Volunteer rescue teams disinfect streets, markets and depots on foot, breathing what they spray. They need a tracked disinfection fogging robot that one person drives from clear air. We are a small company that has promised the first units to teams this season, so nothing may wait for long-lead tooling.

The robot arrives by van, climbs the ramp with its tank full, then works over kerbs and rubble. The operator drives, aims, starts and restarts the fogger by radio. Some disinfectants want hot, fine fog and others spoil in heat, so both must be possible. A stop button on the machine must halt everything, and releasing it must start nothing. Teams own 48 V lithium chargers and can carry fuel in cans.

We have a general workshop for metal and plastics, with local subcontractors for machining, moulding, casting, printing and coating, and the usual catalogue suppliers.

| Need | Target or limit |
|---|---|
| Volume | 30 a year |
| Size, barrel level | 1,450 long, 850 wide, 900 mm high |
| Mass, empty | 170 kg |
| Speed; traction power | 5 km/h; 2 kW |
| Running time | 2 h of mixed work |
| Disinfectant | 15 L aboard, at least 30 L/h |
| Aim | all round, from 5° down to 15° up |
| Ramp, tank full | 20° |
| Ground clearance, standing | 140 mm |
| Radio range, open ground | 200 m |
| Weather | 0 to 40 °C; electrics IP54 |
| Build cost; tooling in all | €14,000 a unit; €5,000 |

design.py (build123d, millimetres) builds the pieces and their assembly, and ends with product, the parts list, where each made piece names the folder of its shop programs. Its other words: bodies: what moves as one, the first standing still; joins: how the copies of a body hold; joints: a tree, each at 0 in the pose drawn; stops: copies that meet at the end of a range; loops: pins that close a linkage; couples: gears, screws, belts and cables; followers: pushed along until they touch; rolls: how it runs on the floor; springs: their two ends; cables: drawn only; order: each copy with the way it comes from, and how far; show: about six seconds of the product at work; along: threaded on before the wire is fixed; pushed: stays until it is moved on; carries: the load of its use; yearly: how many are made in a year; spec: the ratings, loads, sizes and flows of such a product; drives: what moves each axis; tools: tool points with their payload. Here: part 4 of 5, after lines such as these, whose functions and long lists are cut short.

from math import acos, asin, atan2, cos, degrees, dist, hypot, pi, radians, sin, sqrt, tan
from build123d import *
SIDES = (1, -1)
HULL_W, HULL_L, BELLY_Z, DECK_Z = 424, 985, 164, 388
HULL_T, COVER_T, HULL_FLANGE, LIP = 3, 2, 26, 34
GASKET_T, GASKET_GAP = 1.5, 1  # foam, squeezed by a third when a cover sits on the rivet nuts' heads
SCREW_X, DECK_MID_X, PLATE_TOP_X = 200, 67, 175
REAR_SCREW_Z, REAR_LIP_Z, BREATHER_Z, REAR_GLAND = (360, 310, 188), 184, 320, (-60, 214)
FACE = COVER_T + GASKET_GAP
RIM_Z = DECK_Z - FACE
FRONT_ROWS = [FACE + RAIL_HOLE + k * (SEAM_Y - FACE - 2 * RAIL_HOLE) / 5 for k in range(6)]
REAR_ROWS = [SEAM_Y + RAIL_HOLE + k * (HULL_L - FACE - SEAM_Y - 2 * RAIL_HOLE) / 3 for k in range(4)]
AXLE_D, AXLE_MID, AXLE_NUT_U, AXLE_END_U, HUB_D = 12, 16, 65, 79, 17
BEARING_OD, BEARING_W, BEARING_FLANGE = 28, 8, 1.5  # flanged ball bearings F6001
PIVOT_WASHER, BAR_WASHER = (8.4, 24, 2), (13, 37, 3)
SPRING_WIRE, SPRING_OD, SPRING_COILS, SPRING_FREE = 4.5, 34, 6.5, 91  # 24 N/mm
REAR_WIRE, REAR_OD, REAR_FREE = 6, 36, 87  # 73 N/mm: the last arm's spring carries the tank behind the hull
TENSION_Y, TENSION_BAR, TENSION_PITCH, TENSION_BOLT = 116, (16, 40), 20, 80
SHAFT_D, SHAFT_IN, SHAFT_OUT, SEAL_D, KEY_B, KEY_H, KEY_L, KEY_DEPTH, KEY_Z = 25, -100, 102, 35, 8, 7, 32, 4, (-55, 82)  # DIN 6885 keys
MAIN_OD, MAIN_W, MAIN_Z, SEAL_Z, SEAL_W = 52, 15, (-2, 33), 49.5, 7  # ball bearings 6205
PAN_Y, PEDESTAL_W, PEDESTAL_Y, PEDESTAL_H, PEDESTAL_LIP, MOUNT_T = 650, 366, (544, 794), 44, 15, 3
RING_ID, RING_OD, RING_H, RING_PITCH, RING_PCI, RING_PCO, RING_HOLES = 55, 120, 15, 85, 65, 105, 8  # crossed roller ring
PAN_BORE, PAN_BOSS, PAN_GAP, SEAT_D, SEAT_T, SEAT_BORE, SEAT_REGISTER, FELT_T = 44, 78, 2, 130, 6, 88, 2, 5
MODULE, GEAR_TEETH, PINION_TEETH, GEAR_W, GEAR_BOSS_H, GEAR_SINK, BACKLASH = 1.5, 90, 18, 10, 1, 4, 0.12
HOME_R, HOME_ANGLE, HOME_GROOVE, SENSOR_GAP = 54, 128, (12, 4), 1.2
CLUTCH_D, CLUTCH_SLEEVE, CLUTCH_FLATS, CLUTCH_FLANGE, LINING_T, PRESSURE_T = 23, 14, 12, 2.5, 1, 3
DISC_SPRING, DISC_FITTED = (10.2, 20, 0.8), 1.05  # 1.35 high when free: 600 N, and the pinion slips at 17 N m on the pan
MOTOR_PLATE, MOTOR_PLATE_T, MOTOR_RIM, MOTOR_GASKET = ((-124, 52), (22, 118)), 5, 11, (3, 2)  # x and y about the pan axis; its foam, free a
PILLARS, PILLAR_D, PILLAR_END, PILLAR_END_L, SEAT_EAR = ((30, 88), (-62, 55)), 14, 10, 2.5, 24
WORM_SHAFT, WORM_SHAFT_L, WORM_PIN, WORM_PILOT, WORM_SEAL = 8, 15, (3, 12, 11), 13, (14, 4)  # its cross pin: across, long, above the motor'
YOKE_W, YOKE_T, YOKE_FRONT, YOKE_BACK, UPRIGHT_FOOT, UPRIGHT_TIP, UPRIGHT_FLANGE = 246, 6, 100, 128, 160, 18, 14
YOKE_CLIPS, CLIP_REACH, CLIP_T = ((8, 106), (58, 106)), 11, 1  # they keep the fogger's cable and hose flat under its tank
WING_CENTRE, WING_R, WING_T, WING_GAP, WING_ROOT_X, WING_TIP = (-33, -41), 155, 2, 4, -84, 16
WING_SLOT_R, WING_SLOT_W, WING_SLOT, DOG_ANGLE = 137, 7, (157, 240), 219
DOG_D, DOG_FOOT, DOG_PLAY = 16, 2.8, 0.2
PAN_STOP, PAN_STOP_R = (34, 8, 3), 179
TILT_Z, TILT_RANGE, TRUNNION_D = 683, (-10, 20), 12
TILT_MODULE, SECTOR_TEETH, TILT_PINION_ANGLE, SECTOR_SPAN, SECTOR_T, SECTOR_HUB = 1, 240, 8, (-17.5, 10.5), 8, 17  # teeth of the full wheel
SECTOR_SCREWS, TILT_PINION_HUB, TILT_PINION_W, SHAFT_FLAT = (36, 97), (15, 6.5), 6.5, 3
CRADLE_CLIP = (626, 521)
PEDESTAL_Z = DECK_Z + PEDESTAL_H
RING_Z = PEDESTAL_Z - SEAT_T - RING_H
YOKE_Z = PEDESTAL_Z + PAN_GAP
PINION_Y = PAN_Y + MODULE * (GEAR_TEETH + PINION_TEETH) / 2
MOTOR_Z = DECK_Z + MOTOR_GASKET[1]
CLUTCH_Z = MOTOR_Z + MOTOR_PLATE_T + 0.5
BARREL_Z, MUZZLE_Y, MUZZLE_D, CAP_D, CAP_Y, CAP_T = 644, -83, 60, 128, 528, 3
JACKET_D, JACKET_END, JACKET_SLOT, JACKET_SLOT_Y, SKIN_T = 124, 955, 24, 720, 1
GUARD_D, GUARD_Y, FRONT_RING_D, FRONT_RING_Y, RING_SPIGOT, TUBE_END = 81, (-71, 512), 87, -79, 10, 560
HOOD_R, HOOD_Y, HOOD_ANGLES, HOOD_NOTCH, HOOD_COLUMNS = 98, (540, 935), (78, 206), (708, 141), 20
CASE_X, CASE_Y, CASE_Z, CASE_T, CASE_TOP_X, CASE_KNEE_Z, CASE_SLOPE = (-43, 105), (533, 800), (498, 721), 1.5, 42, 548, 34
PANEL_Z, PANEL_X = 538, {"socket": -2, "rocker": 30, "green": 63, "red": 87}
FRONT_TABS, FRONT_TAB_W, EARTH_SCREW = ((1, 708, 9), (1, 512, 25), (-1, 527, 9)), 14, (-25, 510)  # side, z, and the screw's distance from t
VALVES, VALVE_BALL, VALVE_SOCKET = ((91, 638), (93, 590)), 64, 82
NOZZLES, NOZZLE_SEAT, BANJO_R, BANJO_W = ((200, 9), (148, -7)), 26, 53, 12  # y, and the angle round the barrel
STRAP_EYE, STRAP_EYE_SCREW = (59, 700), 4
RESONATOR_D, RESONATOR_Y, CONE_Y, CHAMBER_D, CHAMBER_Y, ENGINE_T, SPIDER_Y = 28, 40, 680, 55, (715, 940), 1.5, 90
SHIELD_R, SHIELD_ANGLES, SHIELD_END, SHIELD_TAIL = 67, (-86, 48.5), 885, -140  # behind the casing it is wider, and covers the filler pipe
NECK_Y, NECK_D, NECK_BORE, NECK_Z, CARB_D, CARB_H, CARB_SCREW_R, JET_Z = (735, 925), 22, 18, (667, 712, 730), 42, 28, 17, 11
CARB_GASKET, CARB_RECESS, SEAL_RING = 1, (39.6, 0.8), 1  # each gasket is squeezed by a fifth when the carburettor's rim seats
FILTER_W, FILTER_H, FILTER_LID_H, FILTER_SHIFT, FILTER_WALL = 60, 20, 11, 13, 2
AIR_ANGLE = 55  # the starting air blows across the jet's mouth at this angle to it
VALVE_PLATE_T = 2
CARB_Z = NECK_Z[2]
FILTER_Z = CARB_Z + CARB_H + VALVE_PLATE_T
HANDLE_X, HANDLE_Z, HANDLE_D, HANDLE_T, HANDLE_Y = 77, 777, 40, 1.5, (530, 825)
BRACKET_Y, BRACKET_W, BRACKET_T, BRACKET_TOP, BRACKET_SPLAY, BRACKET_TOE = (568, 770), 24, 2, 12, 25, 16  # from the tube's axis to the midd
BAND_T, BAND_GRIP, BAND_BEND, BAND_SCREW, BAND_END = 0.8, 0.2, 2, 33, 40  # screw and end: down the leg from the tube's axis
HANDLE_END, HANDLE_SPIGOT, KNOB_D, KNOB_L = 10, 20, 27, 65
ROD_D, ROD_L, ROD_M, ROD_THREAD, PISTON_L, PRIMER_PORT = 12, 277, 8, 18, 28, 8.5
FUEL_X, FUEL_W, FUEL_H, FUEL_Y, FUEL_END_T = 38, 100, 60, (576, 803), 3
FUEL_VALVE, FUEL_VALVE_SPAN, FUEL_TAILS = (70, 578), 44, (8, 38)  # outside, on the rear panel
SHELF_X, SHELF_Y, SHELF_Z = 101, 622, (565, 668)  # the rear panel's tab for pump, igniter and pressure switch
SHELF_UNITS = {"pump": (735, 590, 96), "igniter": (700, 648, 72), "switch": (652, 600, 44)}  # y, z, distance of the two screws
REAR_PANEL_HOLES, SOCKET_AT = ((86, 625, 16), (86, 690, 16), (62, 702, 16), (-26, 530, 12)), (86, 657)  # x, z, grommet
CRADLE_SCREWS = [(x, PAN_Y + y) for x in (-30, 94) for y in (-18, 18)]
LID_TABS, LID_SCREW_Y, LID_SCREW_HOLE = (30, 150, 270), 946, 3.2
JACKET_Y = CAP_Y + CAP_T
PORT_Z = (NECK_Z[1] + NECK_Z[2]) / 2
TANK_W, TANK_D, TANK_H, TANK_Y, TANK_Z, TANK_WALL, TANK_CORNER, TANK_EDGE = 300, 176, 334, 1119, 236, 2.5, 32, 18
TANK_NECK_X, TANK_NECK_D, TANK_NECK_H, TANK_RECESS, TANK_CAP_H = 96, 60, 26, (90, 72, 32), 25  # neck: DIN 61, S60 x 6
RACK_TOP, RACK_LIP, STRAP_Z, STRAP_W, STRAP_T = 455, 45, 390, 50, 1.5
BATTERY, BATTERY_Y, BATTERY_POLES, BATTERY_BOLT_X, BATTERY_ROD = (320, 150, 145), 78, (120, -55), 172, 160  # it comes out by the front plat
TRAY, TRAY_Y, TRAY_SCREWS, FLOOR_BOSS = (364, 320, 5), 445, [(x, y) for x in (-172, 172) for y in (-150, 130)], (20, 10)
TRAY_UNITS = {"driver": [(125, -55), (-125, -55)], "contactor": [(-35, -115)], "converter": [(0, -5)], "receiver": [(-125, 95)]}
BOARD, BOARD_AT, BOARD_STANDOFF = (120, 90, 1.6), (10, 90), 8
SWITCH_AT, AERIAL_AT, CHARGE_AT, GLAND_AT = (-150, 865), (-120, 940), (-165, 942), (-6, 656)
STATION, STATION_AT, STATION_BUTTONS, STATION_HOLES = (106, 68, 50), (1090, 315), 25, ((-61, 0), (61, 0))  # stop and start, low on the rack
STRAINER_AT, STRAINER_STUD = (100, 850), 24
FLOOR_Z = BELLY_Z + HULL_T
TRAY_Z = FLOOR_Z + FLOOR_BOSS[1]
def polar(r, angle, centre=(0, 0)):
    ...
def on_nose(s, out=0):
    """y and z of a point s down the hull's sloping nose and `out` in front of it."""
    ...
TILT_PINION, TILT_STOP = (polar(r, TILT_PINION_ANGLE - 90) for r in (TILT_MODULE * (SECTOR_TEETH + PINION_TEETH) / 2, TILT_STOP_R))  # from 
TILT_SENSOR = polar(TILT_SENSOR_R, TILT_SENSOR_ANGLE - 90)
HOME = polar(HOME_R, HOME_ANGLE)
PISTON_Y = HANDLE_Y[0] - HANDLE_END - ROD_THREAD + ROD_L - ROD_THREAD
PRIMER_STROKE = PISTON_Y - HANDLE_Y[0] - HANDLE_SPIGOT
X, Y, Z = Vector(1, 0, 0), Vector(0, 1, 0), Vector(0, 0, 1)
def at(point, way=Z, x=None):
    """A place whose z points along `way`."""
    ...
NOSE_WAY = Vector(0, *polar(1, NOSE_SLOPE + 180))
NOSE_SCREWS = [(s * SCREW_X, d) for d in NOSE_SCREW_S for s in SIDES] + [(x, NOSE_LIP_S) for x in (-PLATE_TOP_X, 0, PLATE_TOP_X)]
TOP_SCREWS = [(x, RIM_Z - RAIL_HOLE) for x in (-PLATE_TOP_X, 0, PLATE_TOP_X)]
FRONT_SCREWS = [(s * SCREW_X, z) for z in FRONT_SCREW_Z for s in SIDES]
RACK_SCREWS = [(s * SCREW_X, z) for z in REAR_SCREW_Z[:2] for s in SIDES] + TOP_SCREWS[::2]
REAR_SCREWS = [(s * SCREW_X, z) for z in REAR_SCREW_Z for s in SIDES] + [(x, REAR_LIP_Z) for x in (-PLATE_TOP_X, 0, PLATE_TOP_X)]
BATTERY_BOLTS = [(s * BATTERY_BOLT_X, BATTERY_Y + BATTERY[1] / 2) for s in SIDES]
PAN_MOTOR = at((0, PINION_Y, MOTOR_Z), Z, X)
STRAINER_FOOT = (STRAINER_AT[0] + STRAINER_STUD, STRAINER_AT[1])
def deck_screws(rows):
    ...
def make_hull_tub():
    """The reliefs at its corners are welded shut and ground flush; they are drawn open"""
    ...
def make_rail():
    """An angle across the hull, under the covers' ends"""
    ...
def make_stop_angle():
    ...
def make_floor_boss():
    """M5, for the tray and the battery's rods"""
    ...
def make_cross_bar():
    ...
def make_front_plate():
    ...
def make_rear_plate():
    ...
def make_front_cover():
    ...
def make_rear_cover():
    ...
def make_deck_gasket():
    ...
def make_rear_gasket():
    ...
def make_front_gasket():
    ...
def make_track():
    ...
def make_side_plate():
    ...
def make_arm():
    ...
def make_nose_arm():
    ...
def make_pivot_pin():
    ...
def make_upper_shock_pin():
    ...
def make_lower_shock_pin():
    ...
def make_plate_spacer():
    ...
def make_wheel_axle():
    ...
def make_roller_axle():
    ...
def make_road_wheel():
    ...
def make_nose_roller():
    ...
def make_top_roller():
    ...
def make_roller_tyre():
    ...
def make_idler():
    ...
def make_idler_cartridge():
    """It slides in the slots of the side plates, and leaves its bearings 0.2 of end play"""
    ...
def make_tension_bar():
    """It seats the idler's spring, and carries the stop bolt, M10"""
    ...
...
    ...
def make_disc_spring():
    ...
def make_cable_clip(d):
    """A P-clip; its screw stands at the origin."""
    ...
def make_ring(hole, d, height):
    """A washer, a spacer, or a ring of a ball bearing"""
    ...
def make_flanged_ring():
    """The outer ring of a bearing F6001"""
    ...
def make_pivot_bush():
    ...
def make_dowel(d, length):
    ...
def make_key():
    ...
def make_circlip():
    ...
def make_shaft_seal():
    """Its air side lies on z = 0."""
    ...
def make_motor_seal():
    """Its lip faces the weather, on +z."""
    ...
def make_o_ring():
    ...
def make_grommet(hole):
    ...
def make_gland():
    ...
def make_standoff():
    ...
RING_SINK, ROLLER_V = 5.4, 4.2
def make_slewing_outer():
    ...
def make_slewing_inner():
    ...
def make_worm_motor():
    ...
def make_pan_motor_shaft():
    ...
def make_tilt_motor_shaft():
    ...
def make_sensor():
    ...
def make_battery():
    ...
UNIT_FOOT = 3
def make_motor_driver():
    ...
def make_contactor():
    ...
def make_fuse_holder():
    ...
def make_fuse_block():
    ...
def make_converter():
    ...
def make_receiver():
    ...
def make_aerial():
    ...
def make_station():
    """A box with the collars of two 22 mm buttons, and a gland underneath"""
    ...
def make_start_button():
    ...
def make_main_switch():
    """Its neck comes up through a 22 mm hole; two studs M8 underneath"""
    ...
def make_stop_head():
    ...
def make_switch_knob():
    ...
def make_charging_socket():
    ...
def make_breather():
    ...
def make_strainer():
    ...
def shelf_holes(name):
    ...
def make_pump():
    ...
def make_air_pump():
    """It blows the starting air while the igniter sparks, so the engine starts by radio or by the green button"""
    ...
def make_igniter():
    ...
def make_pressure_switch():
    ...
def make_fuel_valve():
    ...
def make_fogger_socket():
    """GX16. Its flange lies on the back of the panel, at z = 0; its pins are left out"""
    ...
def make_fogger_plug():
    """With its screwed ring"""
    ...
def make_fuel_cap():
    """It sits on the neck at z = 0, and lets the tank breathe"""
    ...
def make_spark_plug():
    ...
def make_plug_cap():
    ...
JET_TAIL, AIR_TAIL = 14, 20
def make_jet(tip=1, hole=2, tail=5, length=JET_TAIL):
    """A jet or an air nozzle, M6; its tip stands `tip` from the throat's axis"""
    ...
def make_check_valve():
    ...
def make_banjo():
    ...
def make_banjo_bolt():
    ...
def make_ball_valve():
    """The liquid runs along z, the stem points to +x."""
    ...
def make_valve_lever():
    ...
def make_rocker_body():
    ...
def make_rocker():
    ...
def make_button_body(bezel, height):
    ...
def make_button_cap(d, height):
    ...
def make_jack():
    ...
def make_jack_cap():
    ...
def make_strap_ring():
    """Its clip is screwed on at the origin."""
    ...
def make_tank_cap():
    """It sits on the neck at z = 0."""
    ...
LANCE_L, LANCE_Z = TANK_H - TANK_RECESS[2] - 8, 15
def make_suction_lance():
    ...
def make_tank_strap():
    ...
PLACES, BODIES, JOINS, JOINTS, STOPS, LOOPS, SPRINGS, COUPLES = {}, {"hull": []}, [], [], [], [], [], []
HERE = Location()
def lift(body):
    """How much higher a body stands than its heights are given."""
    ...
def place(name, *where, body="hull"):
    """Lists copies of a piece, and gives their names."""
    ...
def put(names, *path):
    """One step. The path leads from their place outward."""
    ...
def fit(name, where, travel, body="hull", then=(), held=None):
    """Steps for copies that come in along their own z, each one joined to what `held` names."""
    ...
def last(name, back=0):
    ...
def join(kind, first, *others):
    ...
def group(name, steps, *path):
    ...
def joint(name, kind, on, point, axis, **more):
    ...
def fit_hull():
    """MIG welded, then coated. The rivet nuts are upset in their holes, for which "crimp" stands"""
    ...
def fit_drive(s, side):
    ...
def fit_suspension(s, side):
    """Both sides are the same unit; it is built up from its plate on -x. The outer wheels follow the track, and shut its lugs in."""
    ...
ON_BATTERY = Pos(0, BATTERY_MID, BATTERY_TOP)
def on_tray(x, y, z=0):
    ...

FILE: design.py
def fit_electrics():
    steps = fit("Battery rod", [Pos(*p, FLOOR_Z + 1 + BATTERY_ROD) for p in BATTERY_BOLTS], 230) + fit("Nut M5", [Pos(*p, TRAY_Z) for p in BATTERY_BOLTS], 230)
    steps += fit("Battery", [Pos(0, BATTERY_MID, FLOOR_Z)], 230)
    bar = put(place("Battery bar", ON_BATTERY)) + fit("Fuse holder", [ON_BATTERY * FUSE_SEATS["fuse"]], 20) + fit("Fuse block", [ON_BATTERY * FUSE_SEATS["fuse block"]], 20)
    bar += fit("Button screw M4x8, nylon patch", [ON_BATTERY * spot * Pos(0, 0, UNIT_FOOT) for spot in FUSE_SCREWS], 50)
    steps += group("battery bar", bar, Z * 130) + fit("Lock nut M5", [Pos(*p, BATTERY_TOP + MOUNT_T) for p in BATTERY_BOLTS], 80)
    tray = put(place("Electrics tray", on_tray(0, 0, -TRAY[2])))
    for name, unit in (("Motor driver", "driver"), ("Contactor", "contactor"), ("Converter", "converter"), ("Receiver", "receiver")):
        tray += fit(name, [on_tray(*p) for p in TRAY_UNITS[unit]], 70)
    tray += fit("Button screw M4x8, nylon patch", [on_tray(*p, UNIT_FOOT) for p in TRAY_HOLES], 70) + fit("Standoff", [on_tray(*p) for p in STANDOFFS], 70)
    tray += fit("Control board", [on_tray(*BOARD_AT, BOARD_STANDOFF)], 70) + fit("Button screw M3x6, nylon patch", [on_tray(*p, BOARD_STANDOFF + BOARD[2]) for p in STANDOFFS], 70)
    steps += group("electrics", tray, Z * 20, -Y * 20, Z * 200)
    return steps + fit("Button screw M5x12, thread lock", [on_tray(*p) for p in TRAY_SCREWS], 220)


GEAR_Z = RING_Z - GEAR_BOSS_H - GEAR_W
FOOT_SCREWS = [(x, y) for x, y in deck_screws(FRONT_ROWS) + deck_screws(REAR_ROWS) if abs(x) == SCREW_X and PEDESTAL_Y[0] < y < PEDESTAL_Y[1]]


def fit_covers():
    over, under = lambda p, z=0: Pos(*p, DECK_Z + z), lambda p: at((*p, DECK_Z - COVER_T), -Z)
    stuck = ("Hull tub-1", "glue")
    steps = fit("Rear gasket", [at((0, HULL_L - FACE + GASKET_T, 0), -Y, X)], -20, held=stuck) + put(place("Front gasket", HERE), -Y * 40)
    join("glue", "Front gasket", "Hull tub")
    steps += put(place("Front plate", HERE), -Y * 50)
    steps += fit("Button screw M5x16, thread lock", [at((x, 0, z), -Y) for x, z in TOP_SCREWS + FRONT_SCREWS] + [at((x, *on_nose(d, FACE)), NOSE_WAY) for x, d in NOSE_SCREWS], 20)
    plate = fit("Rear plate", [at((0, HULL_L, 0), -Y, X)], -40) + fit("Breather", [at((0, HULL_L, BREATHER_Z), Y)], 20) + fit("Thin nut M12x1", [at((0, HULL_L - COVER_T, BREATHER_Z), -Y)], 20)
    gland = lambda y, way: at((REAR_GLAND[0], y, REAR_GLAND[1]), way)
    plate += fit("Cable gland", [gland(HULL_L, Y)], 20) + fit("Thin nut M16x1.5", [gland(HULL_L - COVER_T, -Y)], 20)
    steps += group("rear plate", plate, Y * 40) + fit("Button screw M5x16, thread lock", [at((x, HULL_L, z), Y) for x, z in TOP_SCREWS + REAR_SCREWS if (x, z) not in RACK_SCREWS], 20)
    steps += fit("Deck gasket", [Pos(0, 0, RIM_Z)], 20, held=stuck) + fit("Front cover", [over((0, 0))], 30)
    cover = put(place("Rear cover", over((0, 0))))
    cover += fit("Clinch stud M4", [over(STRAINER_FOOT, -COVER_T)], -20, held=("Rear cover-1", "press"))
    cover += fit("Aerial", [over(AERIAL_AT)], 20) + fit("Thin nut M8x1", [under(AERIAL_AT)], 20)
    cover += fit("Cable gland", [over(GLAND_AT)], 20) + fit("Charging socket", [over(CHARGE_AT)], 30) + fit("Thin nut M16x1.5", [under(GLAND_AT), under(CHARGE_AT)], 30)
    cover += put(place("Main switch", over(SWITCH_AT)) + place("Main switch knob", over(SWITCH_AT), body="main switch"), -Z * 60) + fit("Panel nut M22", [over(SWITCH_AT)], 50)
    cover += fit("Strainer", [over(STRAINER_AT)], 20) + fit("Lock nut M4", [over(STRAINER_FOOT, UNIT_FOOT)], 40)
    joint("main switch", "hinge", "hull", (*SWITCH_AT, DECK_Z), Z, range=[0, 90], holds_by=["Main switch knob-1", "Main switch-1"])
    steps += group("rear cover", cover, Z * 70)
    return steps + fit("Button screw M5x16, thread lock", [over(p) for p in deck_screws(FRONT_ROWS) + deck_screws(REAR_ROWS) if p not in FOOT_SCREWS], 20)


def on_pan(z, p=(0, 0), way=Z):
    return at((p[0], PAN_Y + p[1], z), way, X)


def fit_pan_drive():
    """Motor, clutch and home sensor on their plate. It goes up onto its pillars, and the pinion into mesh."""
    top, up = MOTOR_Z + MOTOR_PLATE_T, lambda z: at((0, PINION_Y, CLUTCH_Z + z), Z, -Y)
    hub = lambda z: on_pan(CLUTCH_Z + z, PINION_AT)
    steps = put(place("Motor plate", on_pan(MOTOR_Z))) + fit("Motor gasket", [on_pan(MOTOR_Z - MOTOR_GASKET[0])], -10, held=("Motor plate-1", "glue"))
    steps += fit("Motor seal", [on_pan(top - WORM_SEAL[1], PINION_AT)], 15, held=("Motor plate-1", "press"))
    steps += put(place("Pan motor", PAN_MOTOR) + place("Pan motor shaft", PAN_MOTOR, body="pinion"), -Z * 30)
    steps += fit("Button screw M4x10, thread lock", [on_pan(top, p) for p in MOTOR_SCREWS], 25)
    steps += fit("Clutch hub", [hub(0)], 20, "pinion") + fit("Clutch pin", [hub(CLUTCH_PIN_Z) * at(-X * WORM_PIN[1] / 2, X)], 20, "pinion", held=("Clutch hub-1", "press"))
    steps += fit("Clutch lining", [hub(CLUTCH_FLANGE)], 35, "pinion") + fit("Pinion", [up(CLUTCH_FLANGE + LINING_T)], 35, "pinion")
    for name, z in (("Clutch lining", -LINING_T), ("Pressure washer", 0), ("Disc spring", PRESSURE_T), ("Thin nut M10x1, thread lock", PRESSURE_T + DISC_FITTED)):
        steps += fit(name, [hub(PRESSURE_Z + z)], 20, "pinion")
    steps += fit("Home sensor", [on_pan(GEAR_Z - SENSOR_GAP, HOME)], -20) + fit("Thin nut M8x1", [on_pan(MOTOR_Z, HOME, -Z)], 40)
    joint("pinion", "hinge", "hull", up(0).position, Z)
    return group("pan drive", steps, -Z * 50) + fit("Button screw M5x12, thread lock", [on_pan(MOTOR_Z, p, -Z) for p in PILLARS], 45)


def fit_turret():
    on = on_pan
    steps = put(place("Pedestal", on(DECK_Z))) + fit("Ring seat", [on(PEDESTAL_Z - SEAT_T)], 20, held=("Pedestal-1", "weld"))
    steps += fit("Pan stop", [on(PEDESTAL_Z, polar(PAN_STOP_R, PAN_STOP_ANGLE)) * Rot(0, 0, PAN_STOP_ANGLE)], 20, held=("Pedestal-1", "weld"))
    steps += fit("Felt ring", [on(PEDESTAL_Z - FELT_T)], 20, held=("Ring seat-1", "glue"))
    steps += put(place("Slewing ring", on(RING_Z + RING_H, way=-Z)) + place("Slewing ring inner", on(RING_Z), body="pan"), -Z * 50)
    steps += fit("Cap screw M5x16, thread lock", [on(RING_Z + RING_SINK, p, -Z) for p in OUTER_HOLES], 50)
    steps += fit("Pan gear", [on(GEAR_Z)], -40, "pan") + fit("Button screw M5x12, thread lock", [on(GEAR_Z + GEAR_SINK, p, -Z) for p in GEAR_HOLES], 40, "pan")
    steps += fit("Motor pillar", [on(MOTOR_Z + MOTOR_PLATE_T + PILLAR_L / 2, p) for p in PILLARS], -50) + fit("Countersunk screw M5x12, thread lock", [on(PEDESTAL_Z, p) for p in PILLARS], 20)
    steps += fit_pan_drive() + fit("Pan hub", [on(RING_Z + RING_H)], 20, "pan")
    yoke = put(place("Yoke base", on(YOKE_Z), body="pan")) + fit("Yoke wing", [on(PEDESTAL_Z + WING_GAP)], 20, "pan", held=("Yoke base-1", "weld"))
    for s, name in zip(SIDES, ("Upright", "Drive upright")):
        yoke += put(place(name, at((s * YOKE_W / 2, PAN_Y, UPRIGHT_Z), -s * X, -s * Y), body="pan"), Z * 20)
        join("weld", name, "Yoke base")  # MIG
    sector = Pos(lift("tilt")) * on_tilt(YOKE_W / 2 - MOUNT_T, turn=TILT_PINION_ANGLE - 90) * Rot(180, 0, 0)
    yoke += fit("Tilt sector", [sector], 30, "pan") + fit("Button screw M6x10, thread lock", [sector * at((r, 0, -MOUNT_T), -Z) for r in SECTOR_SCREWS], 20, "pan")
    dog = on(PEDESTAL_Z + WING_GAP - DOG_PLAY - DOG_FOOT, DOG)
    yoke += fit("Stop dog", [dog], -15, "stop dog") + fit("Washer M4", [dog * Pos(0, 0, DOG_H)], 15, "stop dog")
    yoke += fit("Button screw M4x6, nylon patch", [dog * Pos(0, 0, DOG_H + 0.8)], 20, "stop dog")
    steps += group("yoke", yoke, Z * 20) + fit("Button screw M5x20, thread lock", [on(UPRIGHT_Z, p) for p in INNER_HOLES], 20, "pan")
    steps += fit("Cable clip 9", [on(UPRIGHT_Z, p) * Rot(0, 0, turn) for p, turn in zip(YOKE_CLIPS, (0, 180))], 20, "pan")
    steps += fit("Button screw M4x6, nylon patch", [on(UPRIGHT_Z + CLIP_T, p) for p in YOKE_CLIPS], 20, "pan")
    # without the tilt sensor's signal the controller keeps the pan within 145 degrees each way, so that a low barrel never meets the tank
    joint("pan", "hinge", "hull", on(YOKE_Z).position, Z, range=[-180, 180])
    joint("stop dog", "hinge", "pan", on(YOKE_Z, WING_CENTRE).position, Z, range=[end - DOG_ANGLE for end in WING_SLOT])
    STOPS.extend({"joint": "stop dog", "at": end - DOG_ANGLE, "between": ["Stop dog-1", "Yoke wing-1"]} for end in WING_SLOT)
    COUPLES.append({"follows": "pinion", "drive": "pan", "ratio": -GEAR_TEETH / PINION_TEETH, "between": ["Pinion-1", "Pan gear-1"]})
    return group("turret", steps, Z * 60) + fit("Button screw M5x20, thread lock", [Pos(*p, DECK_Z + MOUNT_T) for p in FOOT_SCREWS], 50)


def on_barrel(y, x=0, z=BARREL_Z):
    """z runs forward from y"""
    return at((x, y, z), -Y, X)


def on_handle(y, way=-Y):
    return at((HANDLE_X, y, HANDLE_Z), way, X)


def on_fogger(name, where, travel, **more):
    return fit(name, where, travel, "tilt", **more)


def in_fogger(name, where, *path):
    return put(place(name, *where, body="tilt"), *path)


def fit_casing():
    """TIG welded"""
    steps = in_fogger("Jacket", [on_barrel(JACKET_END)]) + on_fogger("Jacket cap", [on_barrel(JACKET_Y)], 20, held=("Jacket-1", "weld"))
    steps += on_fogger("Cooling tube", [on_barrel(TUBE_END)], 50, held=("Jacket cap-1", "weld"))
    tray = in_fogger("Casing tray", [HERE]) + on_fogger("Clinch nut M5", [Pos(*p, FUEL_Z) for p in CRADLE_SCREWS], 10, held=("Casing tray-1", "press"))
    tray += on_fogger("Clinch nut M3", [ON_AIR_PUMP * at((*p, -CASE_T), -Z) for p in AIR_PUMP_HOLES], 10, held=("Casing tray-1", "press"))
    inside = at((CASE_X[1] - CASE_T, PAN_Y, TILT_Z), -X, -Y)
    doubler = in_fogger("Trunnion doubler", [inside]) + on_fogger("Clinch nut M6", [inside * Pos(0, 0, MOUNT_T)], 10, held=("Trunnion doubler-1", "press"))
    side = in_fogger("Casing side", [HERE]) + group("doubler", doubler, -X * 20, -Z * 240) + in_fogger("Handle bracket", [on_handle(y) for y in BRACKET_Y], Z * 20)
    JOINS.extend([last("Handle bracket", k), "Casing side-1", "weld"] for k in (0, 1))
    join("weld", "Trunnion doubler", "Casing side")  # spot welds
    seats = [on_barrel(HOOD_Y[1]) * seat for seat in HOOD_SEATS]
    steps += on_fogger("Hood lug", [seat * Pos(0, 0, -SKIN_T - CASE_T) for seat in seats], 60, held=("Jacket-1", "weld"))
    steps += in_fogger("Hood", [on_barrel(HOOD_Y[1])], Y * 420) + on_fogger("Tapping screw", seats, 15)
    steps += group("casing tray", tray, -Z * 40) + on_fogger("Heat shield", [on_barrel(SHIELD_END)], -440, held=("Casing tray-1", "weld"))
    steps += group("casing side", side, Z * 240)
    join("weld", "Casing tray", "Jacket", "Casing side")
    join("weld", "Casing side", "Jacket")
    return steps


NECKS = [Pos(0, y, NECK_Z[2]) * Rot(0, 0, turn) for y, turn in zip(NECK_Y, (180, 0))]
NOZZLE_SEATS = [on_barrel(y) * radial(NOZZLE_SEAT, a, 0) for y, a in NOZZLES]


def fit_engine():
    """TIG welded. It slides in from the rear, and the two nozzles pin it in the cooling tube."""
    engine = in_fogger("Chamber", [on_barrel(CHAMBER_Y[1])]) + on_fogger("Neck", NECKS, 20, held=("Chamber-1", "weld"))
    engine += on_fogger("Chamber end", [at((0, CHAMBER_Y[1], BARREL_Z), Y)], 20, held=("Chamber-1", "weld")) + on_fogger("Cone", [at((0, CONE_Y + ENGINE_T, BARREL_Z), Y)], -20, held=("Chamber-1", "weld"))
    engine += on_fogger("Resonator", [on_barrel(CONE_Y)], 20, held=("Cone-1", "weld")) + on_fogger("Spider", [on_barrel(SPIDER_Y)], 60, held=("Resonator-1", "weld"))
    engine += on_fogger("Nozzle boss", NOZZLE_SEATS, 20, held=("Resonator-1", "weld"))
    steps = group("engine", engine, Y * 930) + on_fogger("Jacket lid", [on_barrel(JACKET_END)], -30)
    steps += on_fogger("Rear ring", [on_barrel(CAP_Y)], 630) + on_fogger("Barrel guard", [on_barrel(GUARD_Y[1])], 610) + on_fogger("Front ring", [on_barrel(GUARD_Y[0])], 240)
    steps += on_fogger("Set screw M4x12, thread lock", [on_barrel(GUARD_Y[0]) * radial(MUZZLE_D / 2 + 12, a, RING_SCREW_Z) for a in RING_SCREWS], 20)
    return steps + on_fogger("Nozzle", NOZZLE_SEATS, 40)


def fit_controls():
    """The front panel is fitted out on the bench. The wires and hoses hang out of the casing by their slack, and go on before it is pushed home."""
    front, back = lambda x, z=PANEL_Z: on_barrel(CASE_Y[0], x, z), lambda x, z=PANEL_Z: at((x, CASE_IN, z), Y)
    steps = in_fogger("Front panel", [front(0, 0)]) + on_fogger("Clinch nut M3", [front(0, 0) * spot for spot in FRONT_NUTS], 10, held=("Front panel-1", "press"))
    steps += on_fogger("Clinch nut M4", [back(*STRAP_EYE)], 10, held=("Front panel-1", "press"))
    steps += on_fogger("Button screw M4x12", [front(*EARTH_SCREW)], 20) + on_fogger("Lock nut M4", [back(*EARTH_SCREW)], 30)
    steps += on_fogger("Jack", [front(PANEL_X["socket"])], 30) + on_fogger("Thin nut M8x1", [back(PANEL_X["socket"])], 40)
    steps += on_fogger("Jack cap", [front(PANEL_X["socket"])], 20, held=("Jack-1", "press"))
    steps += put(place("Rocker switch", front(PANEL_X["rocker"]), body="tilt") + place("Rocker", front(PANEL_X["rocker"]), body="rocker"), -Y * 40)
    join("snap", "Rocker switch", "Front panel")
    joint("rocker", "hinge", "tilt", front(PANEL_X["rocker"]).position, -X, range=[0, 20], holds_by=["Rocker-1", "Rocker switch-1"])
    for colour in ("green", "red"):
        name, spot = f"{colour.title()} button", front(PANEL_X[colour])
        steps += put(place(name, spot, body="tilt") + place(f"{name} cap", spot, body=name.lower()), -Y * 40) + on_fogger("Thin nut M12x1", [back(PANEL_X[colour])], 40)
        joint(name.lower(), "slide", "tilt", spot.position, Y, range=[0, 2], holds_by=[f"{name} cap-1", f"{name}-1"])  # its own spring returns it
    steps += on_fogger("Strap ring", [front(*STRAP_EYE)], 20) + on_fogger("Button screw M4x6, nylon patch", [front(*STRAP_EYE) * Pos(0, 0, 1.5)], 20)
    steps += on_fogger("Bulkhead nipple", [front(*p) for p in VALVES], 40) + on_fogger("Thin nut M10x1", [back(*p) for p in VALVES], 40)
    steps = group("front panel", steps, -Y * 45, Vector(90, 0, -60)) + on_fogger("Button screw M3x6, nylon patch", FRONT_SEATS, 12)
    for k, (name, stem, turn) in enumerate((("fog", Z, 0), ("mist", X, 90))):
        spot = at((VALVES[k][0], CASE_Y[0] - VALVE_BALL, VALVES[k][1]), -Y, stem)
        steps += put(place("Ball valve", spot, body="tilt") + place("Valve lever", spot * Rot(turn, 0, 0), body=f"{name} valve"), -Y * 30)
        joint(f"{name} valve", "hinge", "tilt", spot.position, stem, range=[0, 90] if turn == 0 else [-90, 0], holds_by=[last("Valve lever"), last("Ball valve")])
        banjo = NOZZLE_SEATS[k] * Pos(0, 0, NOZZLE_L + SEAL_RING) * Rot(0, 0, 180)
        steps += on_fogger("Sealing ring 8", [banjo * Pos(0, 0, -SEAL_RING)], 20)
        steps += in_fogger(f"{name.title()} pipe", [HERE], -Y * 12, X * 60) + in_fogger("Banjo", [banjo], -Y * 9, X * 60)
        join("crimp", f"{name.title()} pipe", "Ball valve", "Banjo")  # compression rings and nuts
        steps += on_fogger("Sealing ring 8", [banjo * Pos(0, 0, BANJO_W)], 20) + on_fogger("Banjo bolt", [banjo * Pos(0, 0, BANJO_W + SEAL_RING)], 30)
    return steps


def sealed(name, spot):
    """A fitting M10 x 1 on its copper ring"""
    return on_fogger("Sealing ring 10", [spot], 10) + on_fogger(name, [spot * Pos(0, 0, SEAL_RING)], 15)


def fit_primer():
    on, knob, groove = on_handle, HANDLE_Y[0] - HANDLE_END, sum(SEAL_GROOVE[1:]) / 2
    steps = in_fogger("Primer tube", [on(HANDLE_Y[1])])
    for y, way in zip(BRACKET_Y, (-Y, Y)):
        steps += in_fogger("Handle band", [on(y)], way * 80)
    plunger = put(place("Primer rod", on(knob - ROD_THREAD, Y), body="primer")) + fit("Primer piston", [on(PISTON_Y)], -40, "primer")
    plunger += fit("O-ring", [on(PISTON_Y + groove)], -30, "primer")
    steps += group("plunger", plunger, Y * 330) + on_fogger("Primer gland", [on(HANDLE_Y[0])], 50) + fit("Primer knob", [on(knob)], 30, "primer")
    cap = in_fogger("Primer cap", [on(HANDLE_Y[1], Y)]) + on_fogger("O-ring", [on(HANDLE_Y[1] - groove)], 20, held=("Primer cap-1", "snap"))
    for name, s in zip(("Check valve", "Inlet valve"), SIDES):
        cap += sealed(name, on(HANDLE_Y[1], Y) * Pos(0, s * PRIMER_PORT, HANDLE_END))
    joint("primer", "slide", "tilt", on(knob).position, -Y, range=[0, PRIMER_STROKE], holds_by=["O-ring-1", "Primer tube-1"])
    steps = group("primer", steps + group("primer cap", cap, Y * 30), Z * 60)
    JOINS.extend([f"Handle band-{k}", "Primer tube-1", "clamp"] for k in (1, 2))
    ears = [on(y) * screw for y in BRACKET_Y for screw in BAND_SCREWS]
    steps += on_fogger("Button screw M4x10", [ear * Pos(0, 0, BAND_T) for ear in ears], 12) + on_fogger("Lock nut M4", [ear * at((0, 0, -BRACKET_T), -Z) for ear in ears], 8)
    return steps + on_fogger("Button screw M3x6, nylon patch", [at((HANDLE_X - HANDLE_D / 2, y, HANDLE_Z), -X) for y in (HANDLE_Y[0] + GLAND_SCREW_Z, HANDLE_Y[1] - GLAND_SCREW_Z)], 20)


def on_shelf(name, x=0, y=0, z=0):
    return at((SHELF_X - CASE_T, *SHELF_UNITS[name][:2]), -X, Y) * Pos(x, y, z)


FILLER_TOP = FILLER_POINTS[-1]
ON_FUEL_VALVE, ON_SOCKET = (at((x, CASE_Y[1] - sunk, z), Y, X) for (x, z), sunk in ((FUEL_VALVE, 0), (SOCKET_AT, CASE_T)))


def fit_fuel_tank():
    """TIG welded, and tested for leaks before the units go on."""
    steps = in_fogger("Fuel tank", [Pos(FUEL_X, FUEL_Y[0], FUEL_MID)]) + on_fogger("Fuel tank end", [on_barrel(FUEL_Y[0], FUEL_X, FUEL_MID)], 20, held=("Fuel tank-1", "weld"))
    back = on_barrel(CASE_Y[1], z=0)
    panel = in_fogger("Rear panel", [back]) + on_fogger("Clinch nut M3", [back * spot for spot in PANEL_NUTS], 10, held=("Rear panel-1", "press"))
    steps += group("rear panel", panel, Z * 80)
    end = in_fogger("Fuel tank back", [on_barrel(FUEL_Y[1] + FUEL_END_T, FUEL_X, FUEL_MID)]) + in_fogger("Dip tube", [HERE], -Y * 40) + in_fogger("Filler pipe", [HERE], Y * 40)
    steps += group("tank back", end + on_fogger("Filler neck", [Pos(FILLER_TOP)], 20, held=("Filler pipe-1", "weld")), Y * 120)
    join("weld", "Fuel tank back", "Dip tube", "Filler pipe", "Fuel tank")
    join("weld", "Rear panel", "Fuel tank")
    for name, unit in (("Pump", "pump"), ("Igniter", "igniter"), ("Pressure switch", "switch")):
        steps += on_fogger(name, [on_shelf(unit)], 60) + on_fogger("Button screw M3x6, nylon patch", [on_shelf(unit, *p, UNIT_FOOT) for p in shelf_holes(unit)], 60)
    steps += on_fogger("Fuel valve", [ON_FUEL_VALVE], 30) + on_fogger("Button screw M3x6, nylon patch", [ON_FUEL_VALVE * Pos(*p, UNIT_FOOT) for p in FUEL_VALVE_HOLES], 50)
    for x, z, d in REAR_PANEL_HOLES:
        steps += on_fogger(f"Grommet {d}", [at((x, CASE_Y[1], z), Y)], 15, held=("Rear panel-1", "snap"))
    steps += on_fogger("Fogger socket", [ON_SOCKET], -20) + on_fogger("Panel nut M16", [ON_SOCKET * Pos(0, 0, CASE_T)], 20)
    steps = group("fuel tank", steps + on_fogger("Fuel cap", [Pos(FILLER_TOP + Z * FILLER_H)], 30), Y * 400) + on_fogger("Fogger plug", [ON_SOCKET], 20)
    steps += on_fogger("Tapping screw", [on_barrel(LID_SCREW_Y) * radial(JACKET_D / 2, a, 0) for a in LID_TABS], 15)
    return steps + on_fogger("Button screw M3x6, nylon patch", [at((CASE_X[1], TAB_SCREW_Y, sum(RIGHT_TAB) / 2), X), at((CASE_X[0], TAB_SCREW_Y, sum(LEFT_TAB) / 2), -X)], 12)


AIR_PORTS = [Pos(0, y, CARB_Z) * radial(JET_SEAT, AIR_ANGLE, JET_Z) for y in NECK_Y]


def port(k, s):
    return at((s * PORT_SEAT, NECK_Y[k], PORT_Z), s * X, -Z)


def fit_carburettors():
    sunk = (CARB_GASKET + CARB_RECESS[1]) / 2
    steps = sealed("Pressure tap", port(0, -1))
    steps += on_fogger("Spark plug", [port(1, 1)], 15) + on_fogger("Plug cap", [port(1, 1)], 35, held=("Spark plug-1", "press"))
    for k, (y, s) in enumerate(zip(NECK_Y, (-1, 1))):
        top, under = FILTER_Z - VALVE_PLATE_T, lambda z, way=-Z: at((0, y, z), way, X)
        valve = in_fogger("Valve plate", [Pos(0, y, top)]) + on_fogger("Button screw M3x8, thread lock", [Pos(0, y, FILTER_Z)], 15)
        valve += on_fogger("Diaphragm", [under(top)], 15) + on_fogger("Diaphragm stop", [under(top - DIAPHRAGM_T)], 15)
        unit = in_fogger("Carburettor", [Pos(0, y, CARB_Z)]) + on_fogger("Jet", [at((JET_SEAT, y, CARB_Z + JET_Z), X)], 30)
        unit += on_fogger("Starting air nozzle" if k else "Button screw M6x10, thread lock", [AIR_PORTS[k]], 30)  # the engine starts on the rear carburettor, over the plug; the front one's port is blanked
        needle = in_fogger("Needle", [at((2, y, CARB_Z + JET_Z), -X)]) + on_fogger("Thin nut M6", [at((-JET_SEAT, y, CARB_Z + JET_Z), -X)], -30)
        unit += group(f"needle {k + 1}", needle, -X * 30) + on_fogger("Carburettor gasket", [Pos(0, y, top - sunk)], 15) + group(f"air valve {k + 1}", valve, Z * 15)
        box = at((0, y, FILTER_Z), Z, s * X)
        steps += on_fogger("Carburettor gasket", [Pos(0, y, CARB_Z + sunk - CARB_GASKET)], 80) + group(f"carburettor {k + 1}", unit, Z * 80) + on_fogger("Filter box", [box], 60)
        steps += on_fogger("Filter sleeve", [box * Pos(*p) for p in CARB_SCREWS], 40) + on_fogger("Cap screw M4x40, thread lock", [box * Pos(*p, SLEEVE_L) for p in CARB_SCREWS], 80)
        steps += on_fogger("Filter foam", [box * Pos(0, 0, FILTER_WALL)], 50, held=(last("Filter box"), "glue"))
        steps += on_fogger("Filter lid", [box * Pos(0, 0, FILTER_H)], 30, held=(last("Filter box"), "snap"))
    return steps


SENSOR_FACE = at((MOUNT_T + SENSOR_GAP - YOKE_W / 2, PAN_Y + TILT_SENSOR[0], TILT_Z + TILT_SENSOR[1]), -X)
ON_CRADLE = at((MOUNT_T - CASE_X[1], *CRADLE_CLIP), X, -Z)


def on_tilt(x, p=(0, 0), turn=180):
    """On the far side, x from the middle and p from the tilt axis; z points outward."""
    return at((-x, PAN_Y + p[0], TILT_Z + p[1]), -X, (0, *polar(1, turn)))


TILT_MOTOR = on_tilt(CASE_X[1] - MOUNT_T, TILT_PINION)


def fit_tilt_drive():
    """The motor rides on the cradle, and its pinion rolls along the sector."""
    shaft = on_tilt(CASE_X[1] - MOUNT_T, TILT_PINION, TILT_PINION_ANGLE)
    pinion = shaft * Pos(0, 0, MOUNT_T + 0.5)
    steps = put(place("Tilt motor", TILT_MOTOR, body="tilt") + place("Tilt motor shaft", shaft, body="tilt pinion"), X * 25)
    steps += on_fogger("Button screw M4x8, nylon patch", [on_tilt(CASE_X[1], p) for p in TILT_MOTOR_SCREWS], 20) + fit("Tilt pinion", [pinion], 20, "tilt pinion")
    return steps + fit("Set screw M4x4, thread lock", [pinion * PINION_SCREW * Pos(0, 0, SHAFT_FLAT + 4 - TILT_PINION_HUB[0] / 2)], 15, "tilt pinion")


def fit_fogger():
    axis = lambda x, s: at((s * x, PAN_Y, TILT_Z), s * X)
    cradle = in_fogger("Cradle", [Pos(0, PAN_Y, TILT_Z)]) + on_fogger("Stop boss", [on_tilt(CASE_X[1], TILT_STOP)], 20, held=("Cradle-1", "weld"))
    cradle += on_fogger("Clinch nut M6", [axis(MOUNT_T - CASE_X[1], 1)], 20, held=("Cradle-1", "press"))
    cradle += on_fogger("Tilt sensor", [SENSOR_FACE], -30) + on_fogger("Thin nut M8x1", [at((MOUNT_T - CASE_X[1], *tuple(SENSOR_FACE.position)[1:]), X)], 40)
    cradle += on_fogger("Cable clip 4", [ON_CRADLE], 20) + on_fogger("Button screw M4x6, nylon patch", [ON_CRADLE * Pos(0, 0, CLIP_T)], 20)
    fogger = fit_casing() + fit_engine() + fit_fuel_tank() + fit_controls() + fit_primer() + fit_carburettors()
    fogger += on_fogger("Air pump", [ON_AIR_PUMP], 40) + on_fogger("Button screw M3x6, nylon patch", [ON_AIR_PUMP * Pos(*p, UNIT_FOOT) for p in AIR_PUMP_HOLES], 50)
    fogger += group("cradle", cradle + fit_tilt_drive(), -Z, -X * 220) + on_fogger("Button screw M5x10, thread lock", [at((*p, CASE_Z[0] - MOUNT_T), -Z) for p in CRADLE_SCREWS], 20)
    steps = group("fogger", fogger, -Z * 5, Y * 110, Z * 245) + in_fogger("Trunnion spacer", [axis(CASE_X[1], 1)], Z * 40)
    steps += on_fogger("Trunnion", [axis(CASE_X[1], s) for s in SIDES], 30)
    steps += on_fogger("Trunnion screw M6x30, thread lock", [axis(CASE_X[1] + TRUNNION_L + TRUNNION_HEAD, s) for s in SIDES], 40)
    steps += on_fogger("Cap screw M6x8, thread lock", [on_tilt(CASE_X[1] + STOP_BOSS_L, TILT_STOP)], 30)
    joint("tilt", "hinge", "pan", (0, PAN_Y, TILT_Z), -X, range=list(TILT_RANGE))
    joint("tilt pinion", "hinge", "tilt", TILT_MOTOR.position, -X)
    COUPLES.append({"follows": "tilt pinion", "drive": "tilt", "ratio": SECTOR_TEETH / PINION_TEETH, "between": ["Tilt pinion-1", "Tilt sector-1"]})
    return steps


LANCE = Pos(LANCE_AT[0], TANK_Y + LANCE_AT[1], TANK_Z + TANK_H - TANK_RECESS[2])

def fit_tank():
    rack = put(place("Tank rack", HERE)) + fit("Stop angle", [at((0, STRAP_Y - 0.5, TANK_Z), Z, -X)], 230, held=("Tank rack-1", "weld"))
    steps = group("rack", rack, Y * 60) + fit("Button screw M5x20, thread lock", [at((x, HULL_L + MOUNT_T, z), Y) for x, z in RACK_SCREWS], 50)
    stop, start = (STATION_SEAT * Pos(s * STATION_BUTTONS, 0, STATION[2]) for s in SIDES)
    steps += put(place("Stop station", STATION_SEAT) + place("Stop button", stop, body="stop button") + place("Start button", start, body="start button"), -X * 40)
    steps += fit("Button screw M4x6, nylon patch", [STATION_SEAT * Pos(*p, UNIT_FOOT) for p in STATION_HOLES], 70)
    for name, spot in (("Stop button", stop), ("Start button", start)):
        joint(name.lower(), "slide", "hull", spot.position, X, range=[0, 5 if spot is stop else 3], holds_by=[f"{name}-1", "Stop station-1"])
    steps += fit("Liquid tank", [Pos(0, TANK_Y, TANK_Z)], 270) + [{"put": place("Tank strap", Pos(0, TANK_Y, STRAP_Z)), "in_place": "tied"}]
    join("tie", "Tank strap", "Liquid tank", "Tank rack")  # drawn tight by its cam buckle
    steps += fit("Suction lance", [LANCE], LANCE_L + 40, held=("Liquid tank-1", "press"))
    return steps + fit("Tank cap", [Pos(TANK_NECK_X, TANK_Y, TANK_Z + TANK_H + TANK_NECK_H)], 40)


ORDER = fit_hull()
for sign, hand in zip(SIDES, ("left", "right")):
    ORDER += fit_drive(sign, hand) + fit_suspension(sign, hand)
ORDER += fit_electrics() + fit_covers() + fit_turret() + fit_fogger() + fit_tank()


def copies(name, piece):
    return [spot * piece for spot in PLACES[name]]


if __name__ == "__main__":
    assembly = Compound(children=[
        *copies("Hull tub", make_hull_tub()),  # Hull tub
        *copies("Cross bar", make_cross_bar()),  # Cross bar
        *copies("Rail", make_rail()),  # Rail
        *copies("Stop angle", make_stop_angle()),  # Stop angle
        *copies("Floor boss", make_floor_boss()),  # Floor boss
        *copies("Front plate", make_front_plate()),  # Front plate
        *copies("Rear plate", make_rear_plate()),  # Rear plate
        *copies("Front cover", make_front_cover()),  # Front cover
        *copies("Rear cover", make_rear_cover()),  # Rear cover
        *copies("Deck gasket", make_deck_gasket()),  # Deck gasket
        *copies("Front gasket", make_front_gasket()),  # Front gasket
        *copies("Rear gasket", make_rear_gasket()),  # Rear gasket
        *copies("Side plate", make_side_plate()),  # Side plate
        *copies("Inner plate", make_side_plate()),  # Inner plate
        *copies("Arm", make_arm()),  # Arm
        *copies("Nose arm", make_nose_arm()),  # Nose arm
        *copies("Pivot pin", make_pivot_pin()),  # Pivot pin
        *copies("Upper shock pin", make_upper_shock_pin()),  # Upper shock pin
        *copies("Lower shock pin", make_lower_shock_pin()),  # Lower shock pin
        *copies("Plate spacer", make_plate_spacer()),  # Plate spacer
        *copies("Wheel axle", make_wheel_axle()),  # Wheel axle
        *copies("Roller axle", make_roller_axle()),  # Roller axle
        *copies("Road wheel", make_road_wheel()),  # Road wheel
        *copies("Nose roller", make_nose_roller()),  # Nose roller
        *copies("Top roller", make_top_roller()),  # Top roller
        *copies("Roller tyre", make_roller_tyre()),  # Roller tyre
        *copies("Idler", make_idler()),  # Idler
        *copies("Idler cartridge", make_idler_cartridge()),  # Idler cartridge
        *copies("Tension bar", make_tension_bar()),  # Tension bar
        *copies("Tension spring", make_tension_spring()),  # Tension spring
        *copies("Bearing housing", make_bearing_housing()),  # Bearing housing
        *copies("Drive shaft", make_drive_shaft()),  # Drive shaft
        *copies("Sprocket hub", make_sprocket_hub()),  # Sprocket hub
        *copies("End washer", make_end_washer()),  # End washer
        *copies("Sprocket", make_sprocket()),  # Sprocket
        *copies("Electrics tray", make_electrics_tray()),  # Electrics tray
        *copies("Battery bar", make_battery_bar()),  # Battery bar
        *copies("Control board", make_control_board()),  # Control board
        *copies("Pedestal", make_pedestal()),  # Pedestal
        *copies("Ring seat", make_ring_seat()),  # Ring seat
        *copies("Felt ring", make_felt_ring()),  # Felt ring
        *copies("Motor pillar", make_motor_pillar()),  # Motor pillar
        *copies("Motor plate", make_motor_plate()),  # Motor plate
        *copies("Motor gasket", make_motor_gasket()),  # Motor gasket
        *copies("Pan hub", make_pan_hub()),  # Pan hub
        *copies("Pan gear", make_pan_gear()),  # Pan gear
        *copies("Pinion", make_pinion()),  # Pinion
        *copies("Clutch hub", make_clutch_hub()),  # Clutch hub
        *copies("Clutch lining", make_clutch_lining()),  # Clutch lining
        *copies("Pressure washer", make_pressure_washer()),  # Pressure washer
        *copies("Yoke base", make_yoke_base()),  # Yoke base
        *copies("Yoke wing", make_yoke_wing()),  # Yoke wing
        *copies("Stop dog", make_stop_dog()),  # Stop dog
        *copies("Pan stop", make_pan_stop()),  # Pan stop
        *copies("Upright", make_upright()),  # Upright
        *copies("Drive upright", make_drive_upright()),  # Drive upright
        *copies("Trunnion", make_trunnion()),  # Trunnion
        *copies("Trunnion spacer", make_trunnion_spacer()),  # Trunnion spacer
        *copies("Stop boss", make_stop_boss()),  # Stop boss
        *copies("Tilt sector", make_tilt_sector()),  # Tilt sector
        *copies("Tilt pinion", make_tilt_pinion()),  # Tilt pinion
        *copies("Cradle", make_cradle()),  # Cradle
        *copies("Front panel", make_front_panel()),  # Front panel
        *copies("Casing tray", make_casing_tray()),  # Casing tray
        *copies("Casing side", make_casing_side()),  # Casing side
        *copies("Trunnion doubler", make_trunnion_doubler()),  # Trunnion doubler
        *copies("Heat shield", make_heat_shield()),  # Heat shield
        *copies("Rear panel", make_rear_panel()),  # Rear panel
        *copies("Fuel tank", make_fuel_tank()),  # Fuel tank
        *copies("Fuel tank end", make_fuel_tank_end()),  # Fuel tank end
        *copies("Fuel tank back", make_fuel_tank_back()),  # Fuel tank back
        *copies("Filler pipe", make_filler_pipe()),  # Filler pipe
        *copies("Filler neck", make_filler_neck()),  # Filler neck
        *copies("Dip tube", make_dip_tube()),  # Dip tube
        *copies("Jacket", make_jacket()),  # Jacket
        *copies("Jacket cap", make_jacket_cap()),  # Jacket cap
        *copies("Jacket lid", make_jacket_lid()),  # Jacket lid
        *copies("Cooling tube", make_cooling_tube()),  # Cooling tube
        *copies("Barrel guard", make_barrel_guard()),  # Barrel guard
        *copies("Front ring", make_front_ring()),  # Front ring
        *copies("Rear ring", make_rear_ring()),  # Rear ring
        *copies("Hood", make_hood()),  # Hood
        *copies("Hood lug", make_hood_lug()),  # Hood lug
        *copies("Resonator", make_resonator()),  # Resonator
        *copies("Cone", make_cone()),  # Cone
        *copies("Chamber", make_chamber()),  # Chamber
        *copies("Chamber end", make_chamber_end()),  # Chamber end
        *copies("Spider", make_spider()),  # Spider
        *copies("Nozzle boss", make_nozzle_boss()),  # Nozzle boss
        *copies("Nozzle", make_nozzle()),  # Nozzle
        *copies("Neck", make_neck()),  # Neck
        *copies("Carburettor gasket", make_carburettor_gasket()),  # Carburettor gasket
        *copies("Carburettor", make_carburettor()),  # Carburettor
        *copies("Needle", make_needle()),  # Needle
        *copies("Valve plate", make_valve_plate()),  # Valve plate
        *copies("Diaphragm", make_diaphragm()),  # Diaphragm
        *copies("Diaphragm stop", make_diaphragm_stop()),  # Diaphragm stop
        *copies("Filter box", make_filter_box()),  # Filter box
        *copies("Filter sleeve", make_filter_sleeve()),  # Filter sleeve
        *copies("Filter lid", make_filter_lid()),  # Filter lid
        *copies("Filter foam", make_filter_foam()),  # Filter foam
        *copies("Handle bracket", make_handle_bracket()),  # Handle bracket
        *copies("Handle band", make_handle_band()),  # Handle band
        *copies("Primer tube", make_primer_tube()),  # Primer tube
        *copies("Primer gland", make_primer_gland()),  # Primer gland
        *copies("Primer cap", make_primer_cap()),  # Primer cap
        *copies("Primer rod", make_primer_rod()),  # Primer rod
        *copies("Primer piston", make_primer_piston()),  # Primer piston
        *copies("Primer knob", make_primer_knob()),  # Primer knob
        *copies("Bulkhead nipple", make_bulkhead_nipple()),  # Bulkhead nipple
        *copies("Fog pipe", make_fog_pipe()),  # Fog pipe
        *copies("Mist pipe", make_mist_pipe()),  # Mist pipe
        *copies("Liquid tank", make_liquid_tank()),  # Liquid tank
        *copies("Tank rack", make_tank_rack()),  # Tank rack
        *copies("Track", make_track()),  # Track
        *copies("Damper", make_damper_body()),  # Damper
        *copies("Damper rod", make_damper_rod()),  # Damper rod
        *copies("Shock spring", make_shock_spring(SPRING_OD, SPRING_WIRE)),  # Shock spring
        *copies("Rear damper", make_damper_body()),  # Rear damper
        *copies("Rear damper rod", make_damper_rod()),  # Rear damper rod
        *copies("Rear shock spring", make_shock_spring(REAR_OD, REAR_WIRE)),  # Rear shock spring
        *copies("Gear motor", make_gear_motor_case()),  # Gear motor
        *copies("Gear motor output", make_gear_motor_output()),  # Gear motor output
        *copies("Main bearing outer ring", make_ring(34.2, MAIN_OD, MAIN_W)),  # Main bearing outer ring
        *copies("Main bearing inner ring", make_ring(SHAFT_D, 33.6, MAIN_W)),  # Main bearing inner ring
        *copies("Wheel bearing outer ring", make_flanged_ring()),  # Wheel bearing outer ring
        *copies("Wheel bearing inner ring", make_ring(AXLE_D, 17.4, BEARING_W)),  # Wheel bearing inner ring
        *copies("Pivot bush", make_pivot_bush()),  # Pivot bush
        *copies("Shaft seal", make_shaft_seal()),  # Shaft seal
        *copies("Circlip", make_circlip()),  # Circlip
        *copies("Key", make_key()),  # Key
        *copies("Clutch pin", make_dowel(*WORM_PIN[:2])),  # Clutch pin
        *copies("Disc spring", make_disc_spring()),  # Disc spring
        *copies("Motor seal", make_motor_seal()),  # Motor seal
        *copies("Stop bolt M10x80", make_hex_bolt(10, TENSION_BOLT)),  # Stop bolt M10x80
        *copies("Battery rod", make_threaded_rod(5, BATTERY_ROD)),  # Battery rod
        *copies("Slewing ring", make_slewing_outer()),  # Slewing ring
        *copies("Slewing ring inner", make_slewing_inner()),  # Slewing ring inner
        *copies("Pan motor", make_worm_motor()),  # Pan motor
        *copies("Pan motor shaft", make_pan_motor_shaft()),  # Pan motor shaft
        *copies("Tilt motor", make_worm_motor()),  # Tilt motor
        *copies("Tilt motor shaft", make_tilt_motor_shaft()),  # Tilt motor shaft
        *copies("Home sensor", make_sensor()),  # Home sensor
        *copies("Tilt sensor", make_sensor()),  # Tilt sensor
        *copies("Battery", make_battery()),  # Battery
        *copies("Motor driver", make_motor_driver()),  # Motor driver
        *copies("Contactor", make_contactor()),  # Contactor
        *copies("Fuse holder", make_fuse_holder()),  # Fuse holder
        *copies("Fuse block", make_fuse_block()),  # Fuse block
        *copies("Converter", make_converter()),  # Converter
        *copies("Receiver", make_receiver()),  # Receiver
        *copies("Aerial", make_aerial()),  # Aerial
        *copies("Stop station", make_station()),  # Stop station
        *copies("Stop button", make_stop_head()),  # Stop button
        *copies("Start button", make_start_button()),  # Start button
        *copies("Main switch", make_main_switch()),  # Main switch
        *copies("Main switch knob", make_switch_knob()),  # Main switch knob
        *copies("Charging socket", make_charging_socket()),  # Charging socket
        *copies("Cable gland", make_gland()),  # Cable gland
        *copies("Breather", make_breather()),  # Breather
        *copies("Strainer", make_strainer()),  # Strainer
        *copies("Pump", make_pump()),  # Pump
        *copies("Air pump", make_air_pump()),  # Air pump
        *copies("Igniter", make_igniter()),  # Igniter
        *copies("Pressure switch", make_pressure_switch()),  # Pressure switch
        *copies("Fogger socket", make_fogger_socket()),  # Fogger socket
        *copies("Fogger plug", make_fogger_plug()),  # Fogger plug
        *copies("Fuel valve", make_fuel_valve()),  # Fuel valve
        *copies("Fuel cap", make_fuel_cap()),  # Fuel cap
        *copies("Spark plug", make_spark_plug()),  # Spark plug
        *copies("Plug cap", make_plug_cap()),  # Plug cap
        *copies("Jet", make_jet()),  # Jet
        *copies("Inlet valve", make_inlet_valve()),  # Inlet valve
        *copies("Starting air nozzle", make_jet(THROAT_D / 2, 1.6, 7, AIR_TAIL)),  # Starting air nozzle
        *copies("Pressure tap", make_check_valve()),  # Pressure tap
        *copies("Check valve", make_check_valve()),  # Check valve
        *copies("Banjo", make_banjo()),  # Banjo
        *copies("Banjo bolt", make_banjo_bolt()),  # Banjo bolt
        *copies("Sealing ring 8", make_ring(8.2, 12, SEAL_RING)),  # Sealing ring 8
        *copies("Sealing ring 10", make_ring(10.2, 14, SEAL_RING)),  # Sealing ring 10
        *copies("Ball valve", make_ball_valve()),  # Ball valve
        *copies("Valve lever", make_valve_lever()),  # Valve lever
        *copies("Rocker switch", make_rocker_body()),  # Rocker switch
        *copies("Rocker", make_rocker()),  # Rocker
        *copies("Green button", make_button_body(14, 9)),  # Green button
        *copies("Green button cap", make_button_cap(14, 17)),  # Green button cap
        *copies("Red button", make_button_body(18, 4)),  # Red button
        *copies("Red button cap", make_button_cap(11, 12)),  # Red button cap
        *copies("Jack", make_jack()),  # Jack
        *copies("Jack cap", make_jack_cap()),  # Jack cap
        *copies("Strap ring", make_strap_ring()),  # Strap ring
        *copies("Grommet 12", make_grommet(12)),  # Grommet 12
        *copies("Grommet 16", make_grommet(16)),  # Grommet 16
        *copies("Cable clip 4", make_cable_clip(4)),  # Cable clip 4
        *copies("Cable clip 9", make_cable_clip(9)),  # Cable clip 9
        *copies("O-ring", make_o_ring()),  # O-ring
        *copies("Tank cap", make_tank_cap()),  # Tank cap
        *copies("Suction lance", make_suction_lance()),  # Suction lance
        *copies("Tank strap", make_tank_strap()),  # Tank strap
        *copies("Standoff", make_standoff()),  # Standoff
        *copies("Rivet nut", make_rivet_nut()),  # Rivet nut
        *copies("Panel nut M22", make_nut(22, 27, 3)),  # Panel nut M22
        *copies("Panel nut M16", make_nut(16, 19, 2)),  # Panel nut M16
        *copies("Washer M4", make_ring(4.3, 9, 0.8)),  # Washer M4
        *copies("Large washer M8", make_ring(*PIVOT_WASHER)),  # Large washer M8
        *copies("Large washer M12", make_ring(*BAR_WASHER)),  # Large washer M12
        *copies("Nut M5", make_nut(5, 8, 4.7)),  # Nut M5
        *copies("Lock nut M4", make_nut(4, 7, 3.2, 1.8)),  # Lock nut M4
        *copies("Lock nut M5", make_nut(5, 8, 4.7, 1.5)),  # Lock nut M5
        *copies("Lock nut M10", make_nut(10, 16, 8.4, 3)),  # Lock nut M10
        *copies("Thin nut M6", make_nut(6, 10, 3)),  # Thin nut M6
        *copies("Thin nut M8x1", make_nut(8, 13, 4)),  # Thin nut M8x1
        *copies("Thin nut M10x1", make_nut(10, 16, 5)),  # Thin nut M10x1
        *copies("Thin nut M10x1, thread lock", make_nut(10, 16, 5)),  # Thin nut M10x1, thread lock
        *copies("Thin nut M10", make_nut(10, 16, 5)),  # Thin nut M10
        *copies("Thin nut M12x1", make_nut(12, 18, 6)),  # Thin nut M12x1
        *copies("Thin nut M16x1.5", make_nut(16, 24, 8)),  # Thin nut M16x1.5
        *copies("Clinch nut M3", make_clinch_nut(3)),  # Clinch nut M3
        *copies("Clinch nut M4", make_clinch_nut(4)),  # Clinch nut M4
        *copies("Clinch nut M5", make_clinch_nut(5)),  # Clinch nut M5
        *copies("Clinch nut M6", make_clinch_nut(6)),  # Clinch nut M6
        *copies("Clinch stud M4", make_clinch_stud()),  # Clinch stud M4
        *copies("Tapping screw", make_tapping_screw()),  # Tapping screw
        *copies("Trunnion screw M6x30, thread lock", make_button_screw(6, 30)),  # Trunnion screw M6x30, thread lock
        *copies("Pivot screw M8x20, thread lock", make_button_screw(8, 20)),  # Pivot screw M8x20, thread lock
        *copies("Button screw M3x6, nylon patch", make_button_screw(3, 6)),  # Button screw M3x6, nylon patch
        *copies("Button screw M3x8, thread lock", make_button_screw(3, 8)),  # Button screw M3x8, thread lock
        *copies("Button screw M4x6, nylon patch", make_button_screw(4, 6)),  # Button screw M4x6, nylon patch
        *copies("Button screw M4x8, nylon patch", make_button_screw(4, 8)),  # Button screw M4x8, nylon patch
        *copies("Button screw M4x10", make_button_screw(4, 10)),  # Button screw M4x10
        *copies("Button screw M4x10, thread lock", make_button_screw(4, 10)),  # Button screw M4x10, thread lock
        *copies("Button screw M4x12", make_button_screw(4, 12)),  # Button screw M4x12
        *copies("Button screw M5x10, thread lock", make_button_screw(5, 10)),  # Button screw M5x10, thread lock
        *copies("Button screw M5x12, thread lock", make_button_screw(5, 12)),  # Button screw M5x12, thread lock
        *copies("Button screw M5x16, thread lock", make_button_screw(5, 16)),  # Button screw M5x16, thread lock
        *copies("Button screw M5x20, thread lock", make_button_screw(5, 20)),  # Button screw M5x20, thread lock
        *copies("Button screw M6x10, thread lock", make_button_screw(6, 10)),  # Button screw M6x10, thread lock
        *copies("Countersunk screw M5x12, thread lock", make_countersunk_screw(5, 12)),  # Countersunk screw M5x12, thread lock
        *copies("Button screw M8x16, thread lock", make_button_screw(8, 16)),  # Button screw M8x16, thread lock
        *copies("Cap screw M4x40, thread lock", make_cap_screw(4, 40)),  # Cap screw M4x40, thread lock
        *copies("Cap screw M5x16, thread lock", make_cap_screw(5, 16)),  # Cap screw M5x16, thread lock
        *copies("Cap screw M6x8, thread lock", make_cap_screw(6, 8)),  # Cap screw M6x8, thread lock
        *copies("Cap screw M8x25, thread lock", make_cap_screw(8, 25)),  # Cap screw M8x25, thread lock
        *copies("Hexagon bolt M10x25, thread lock", make_hex_bolt(10, 25)),  # Hexagon bolt M10x25, thread lock
        *copies("Hexagon bolt M12x110, thread lock", make_hex_bolt(12, 110)),  # Hexagon bolt M12x110, thread lock
        *copies("Set screw M4x12, thread lock", make_set_screw(4, 12)),  # Set screw M4x12, thread lock
        *copies("Set screw M4x4, thread lock", make_set_screw(4, 4)),  # Set screw M4x4, thread lock
    ])

STEEL, ALUMINIUM, ACETAL = "mild steel S235", "aluminium 6061-T6", "acetal (POM)"
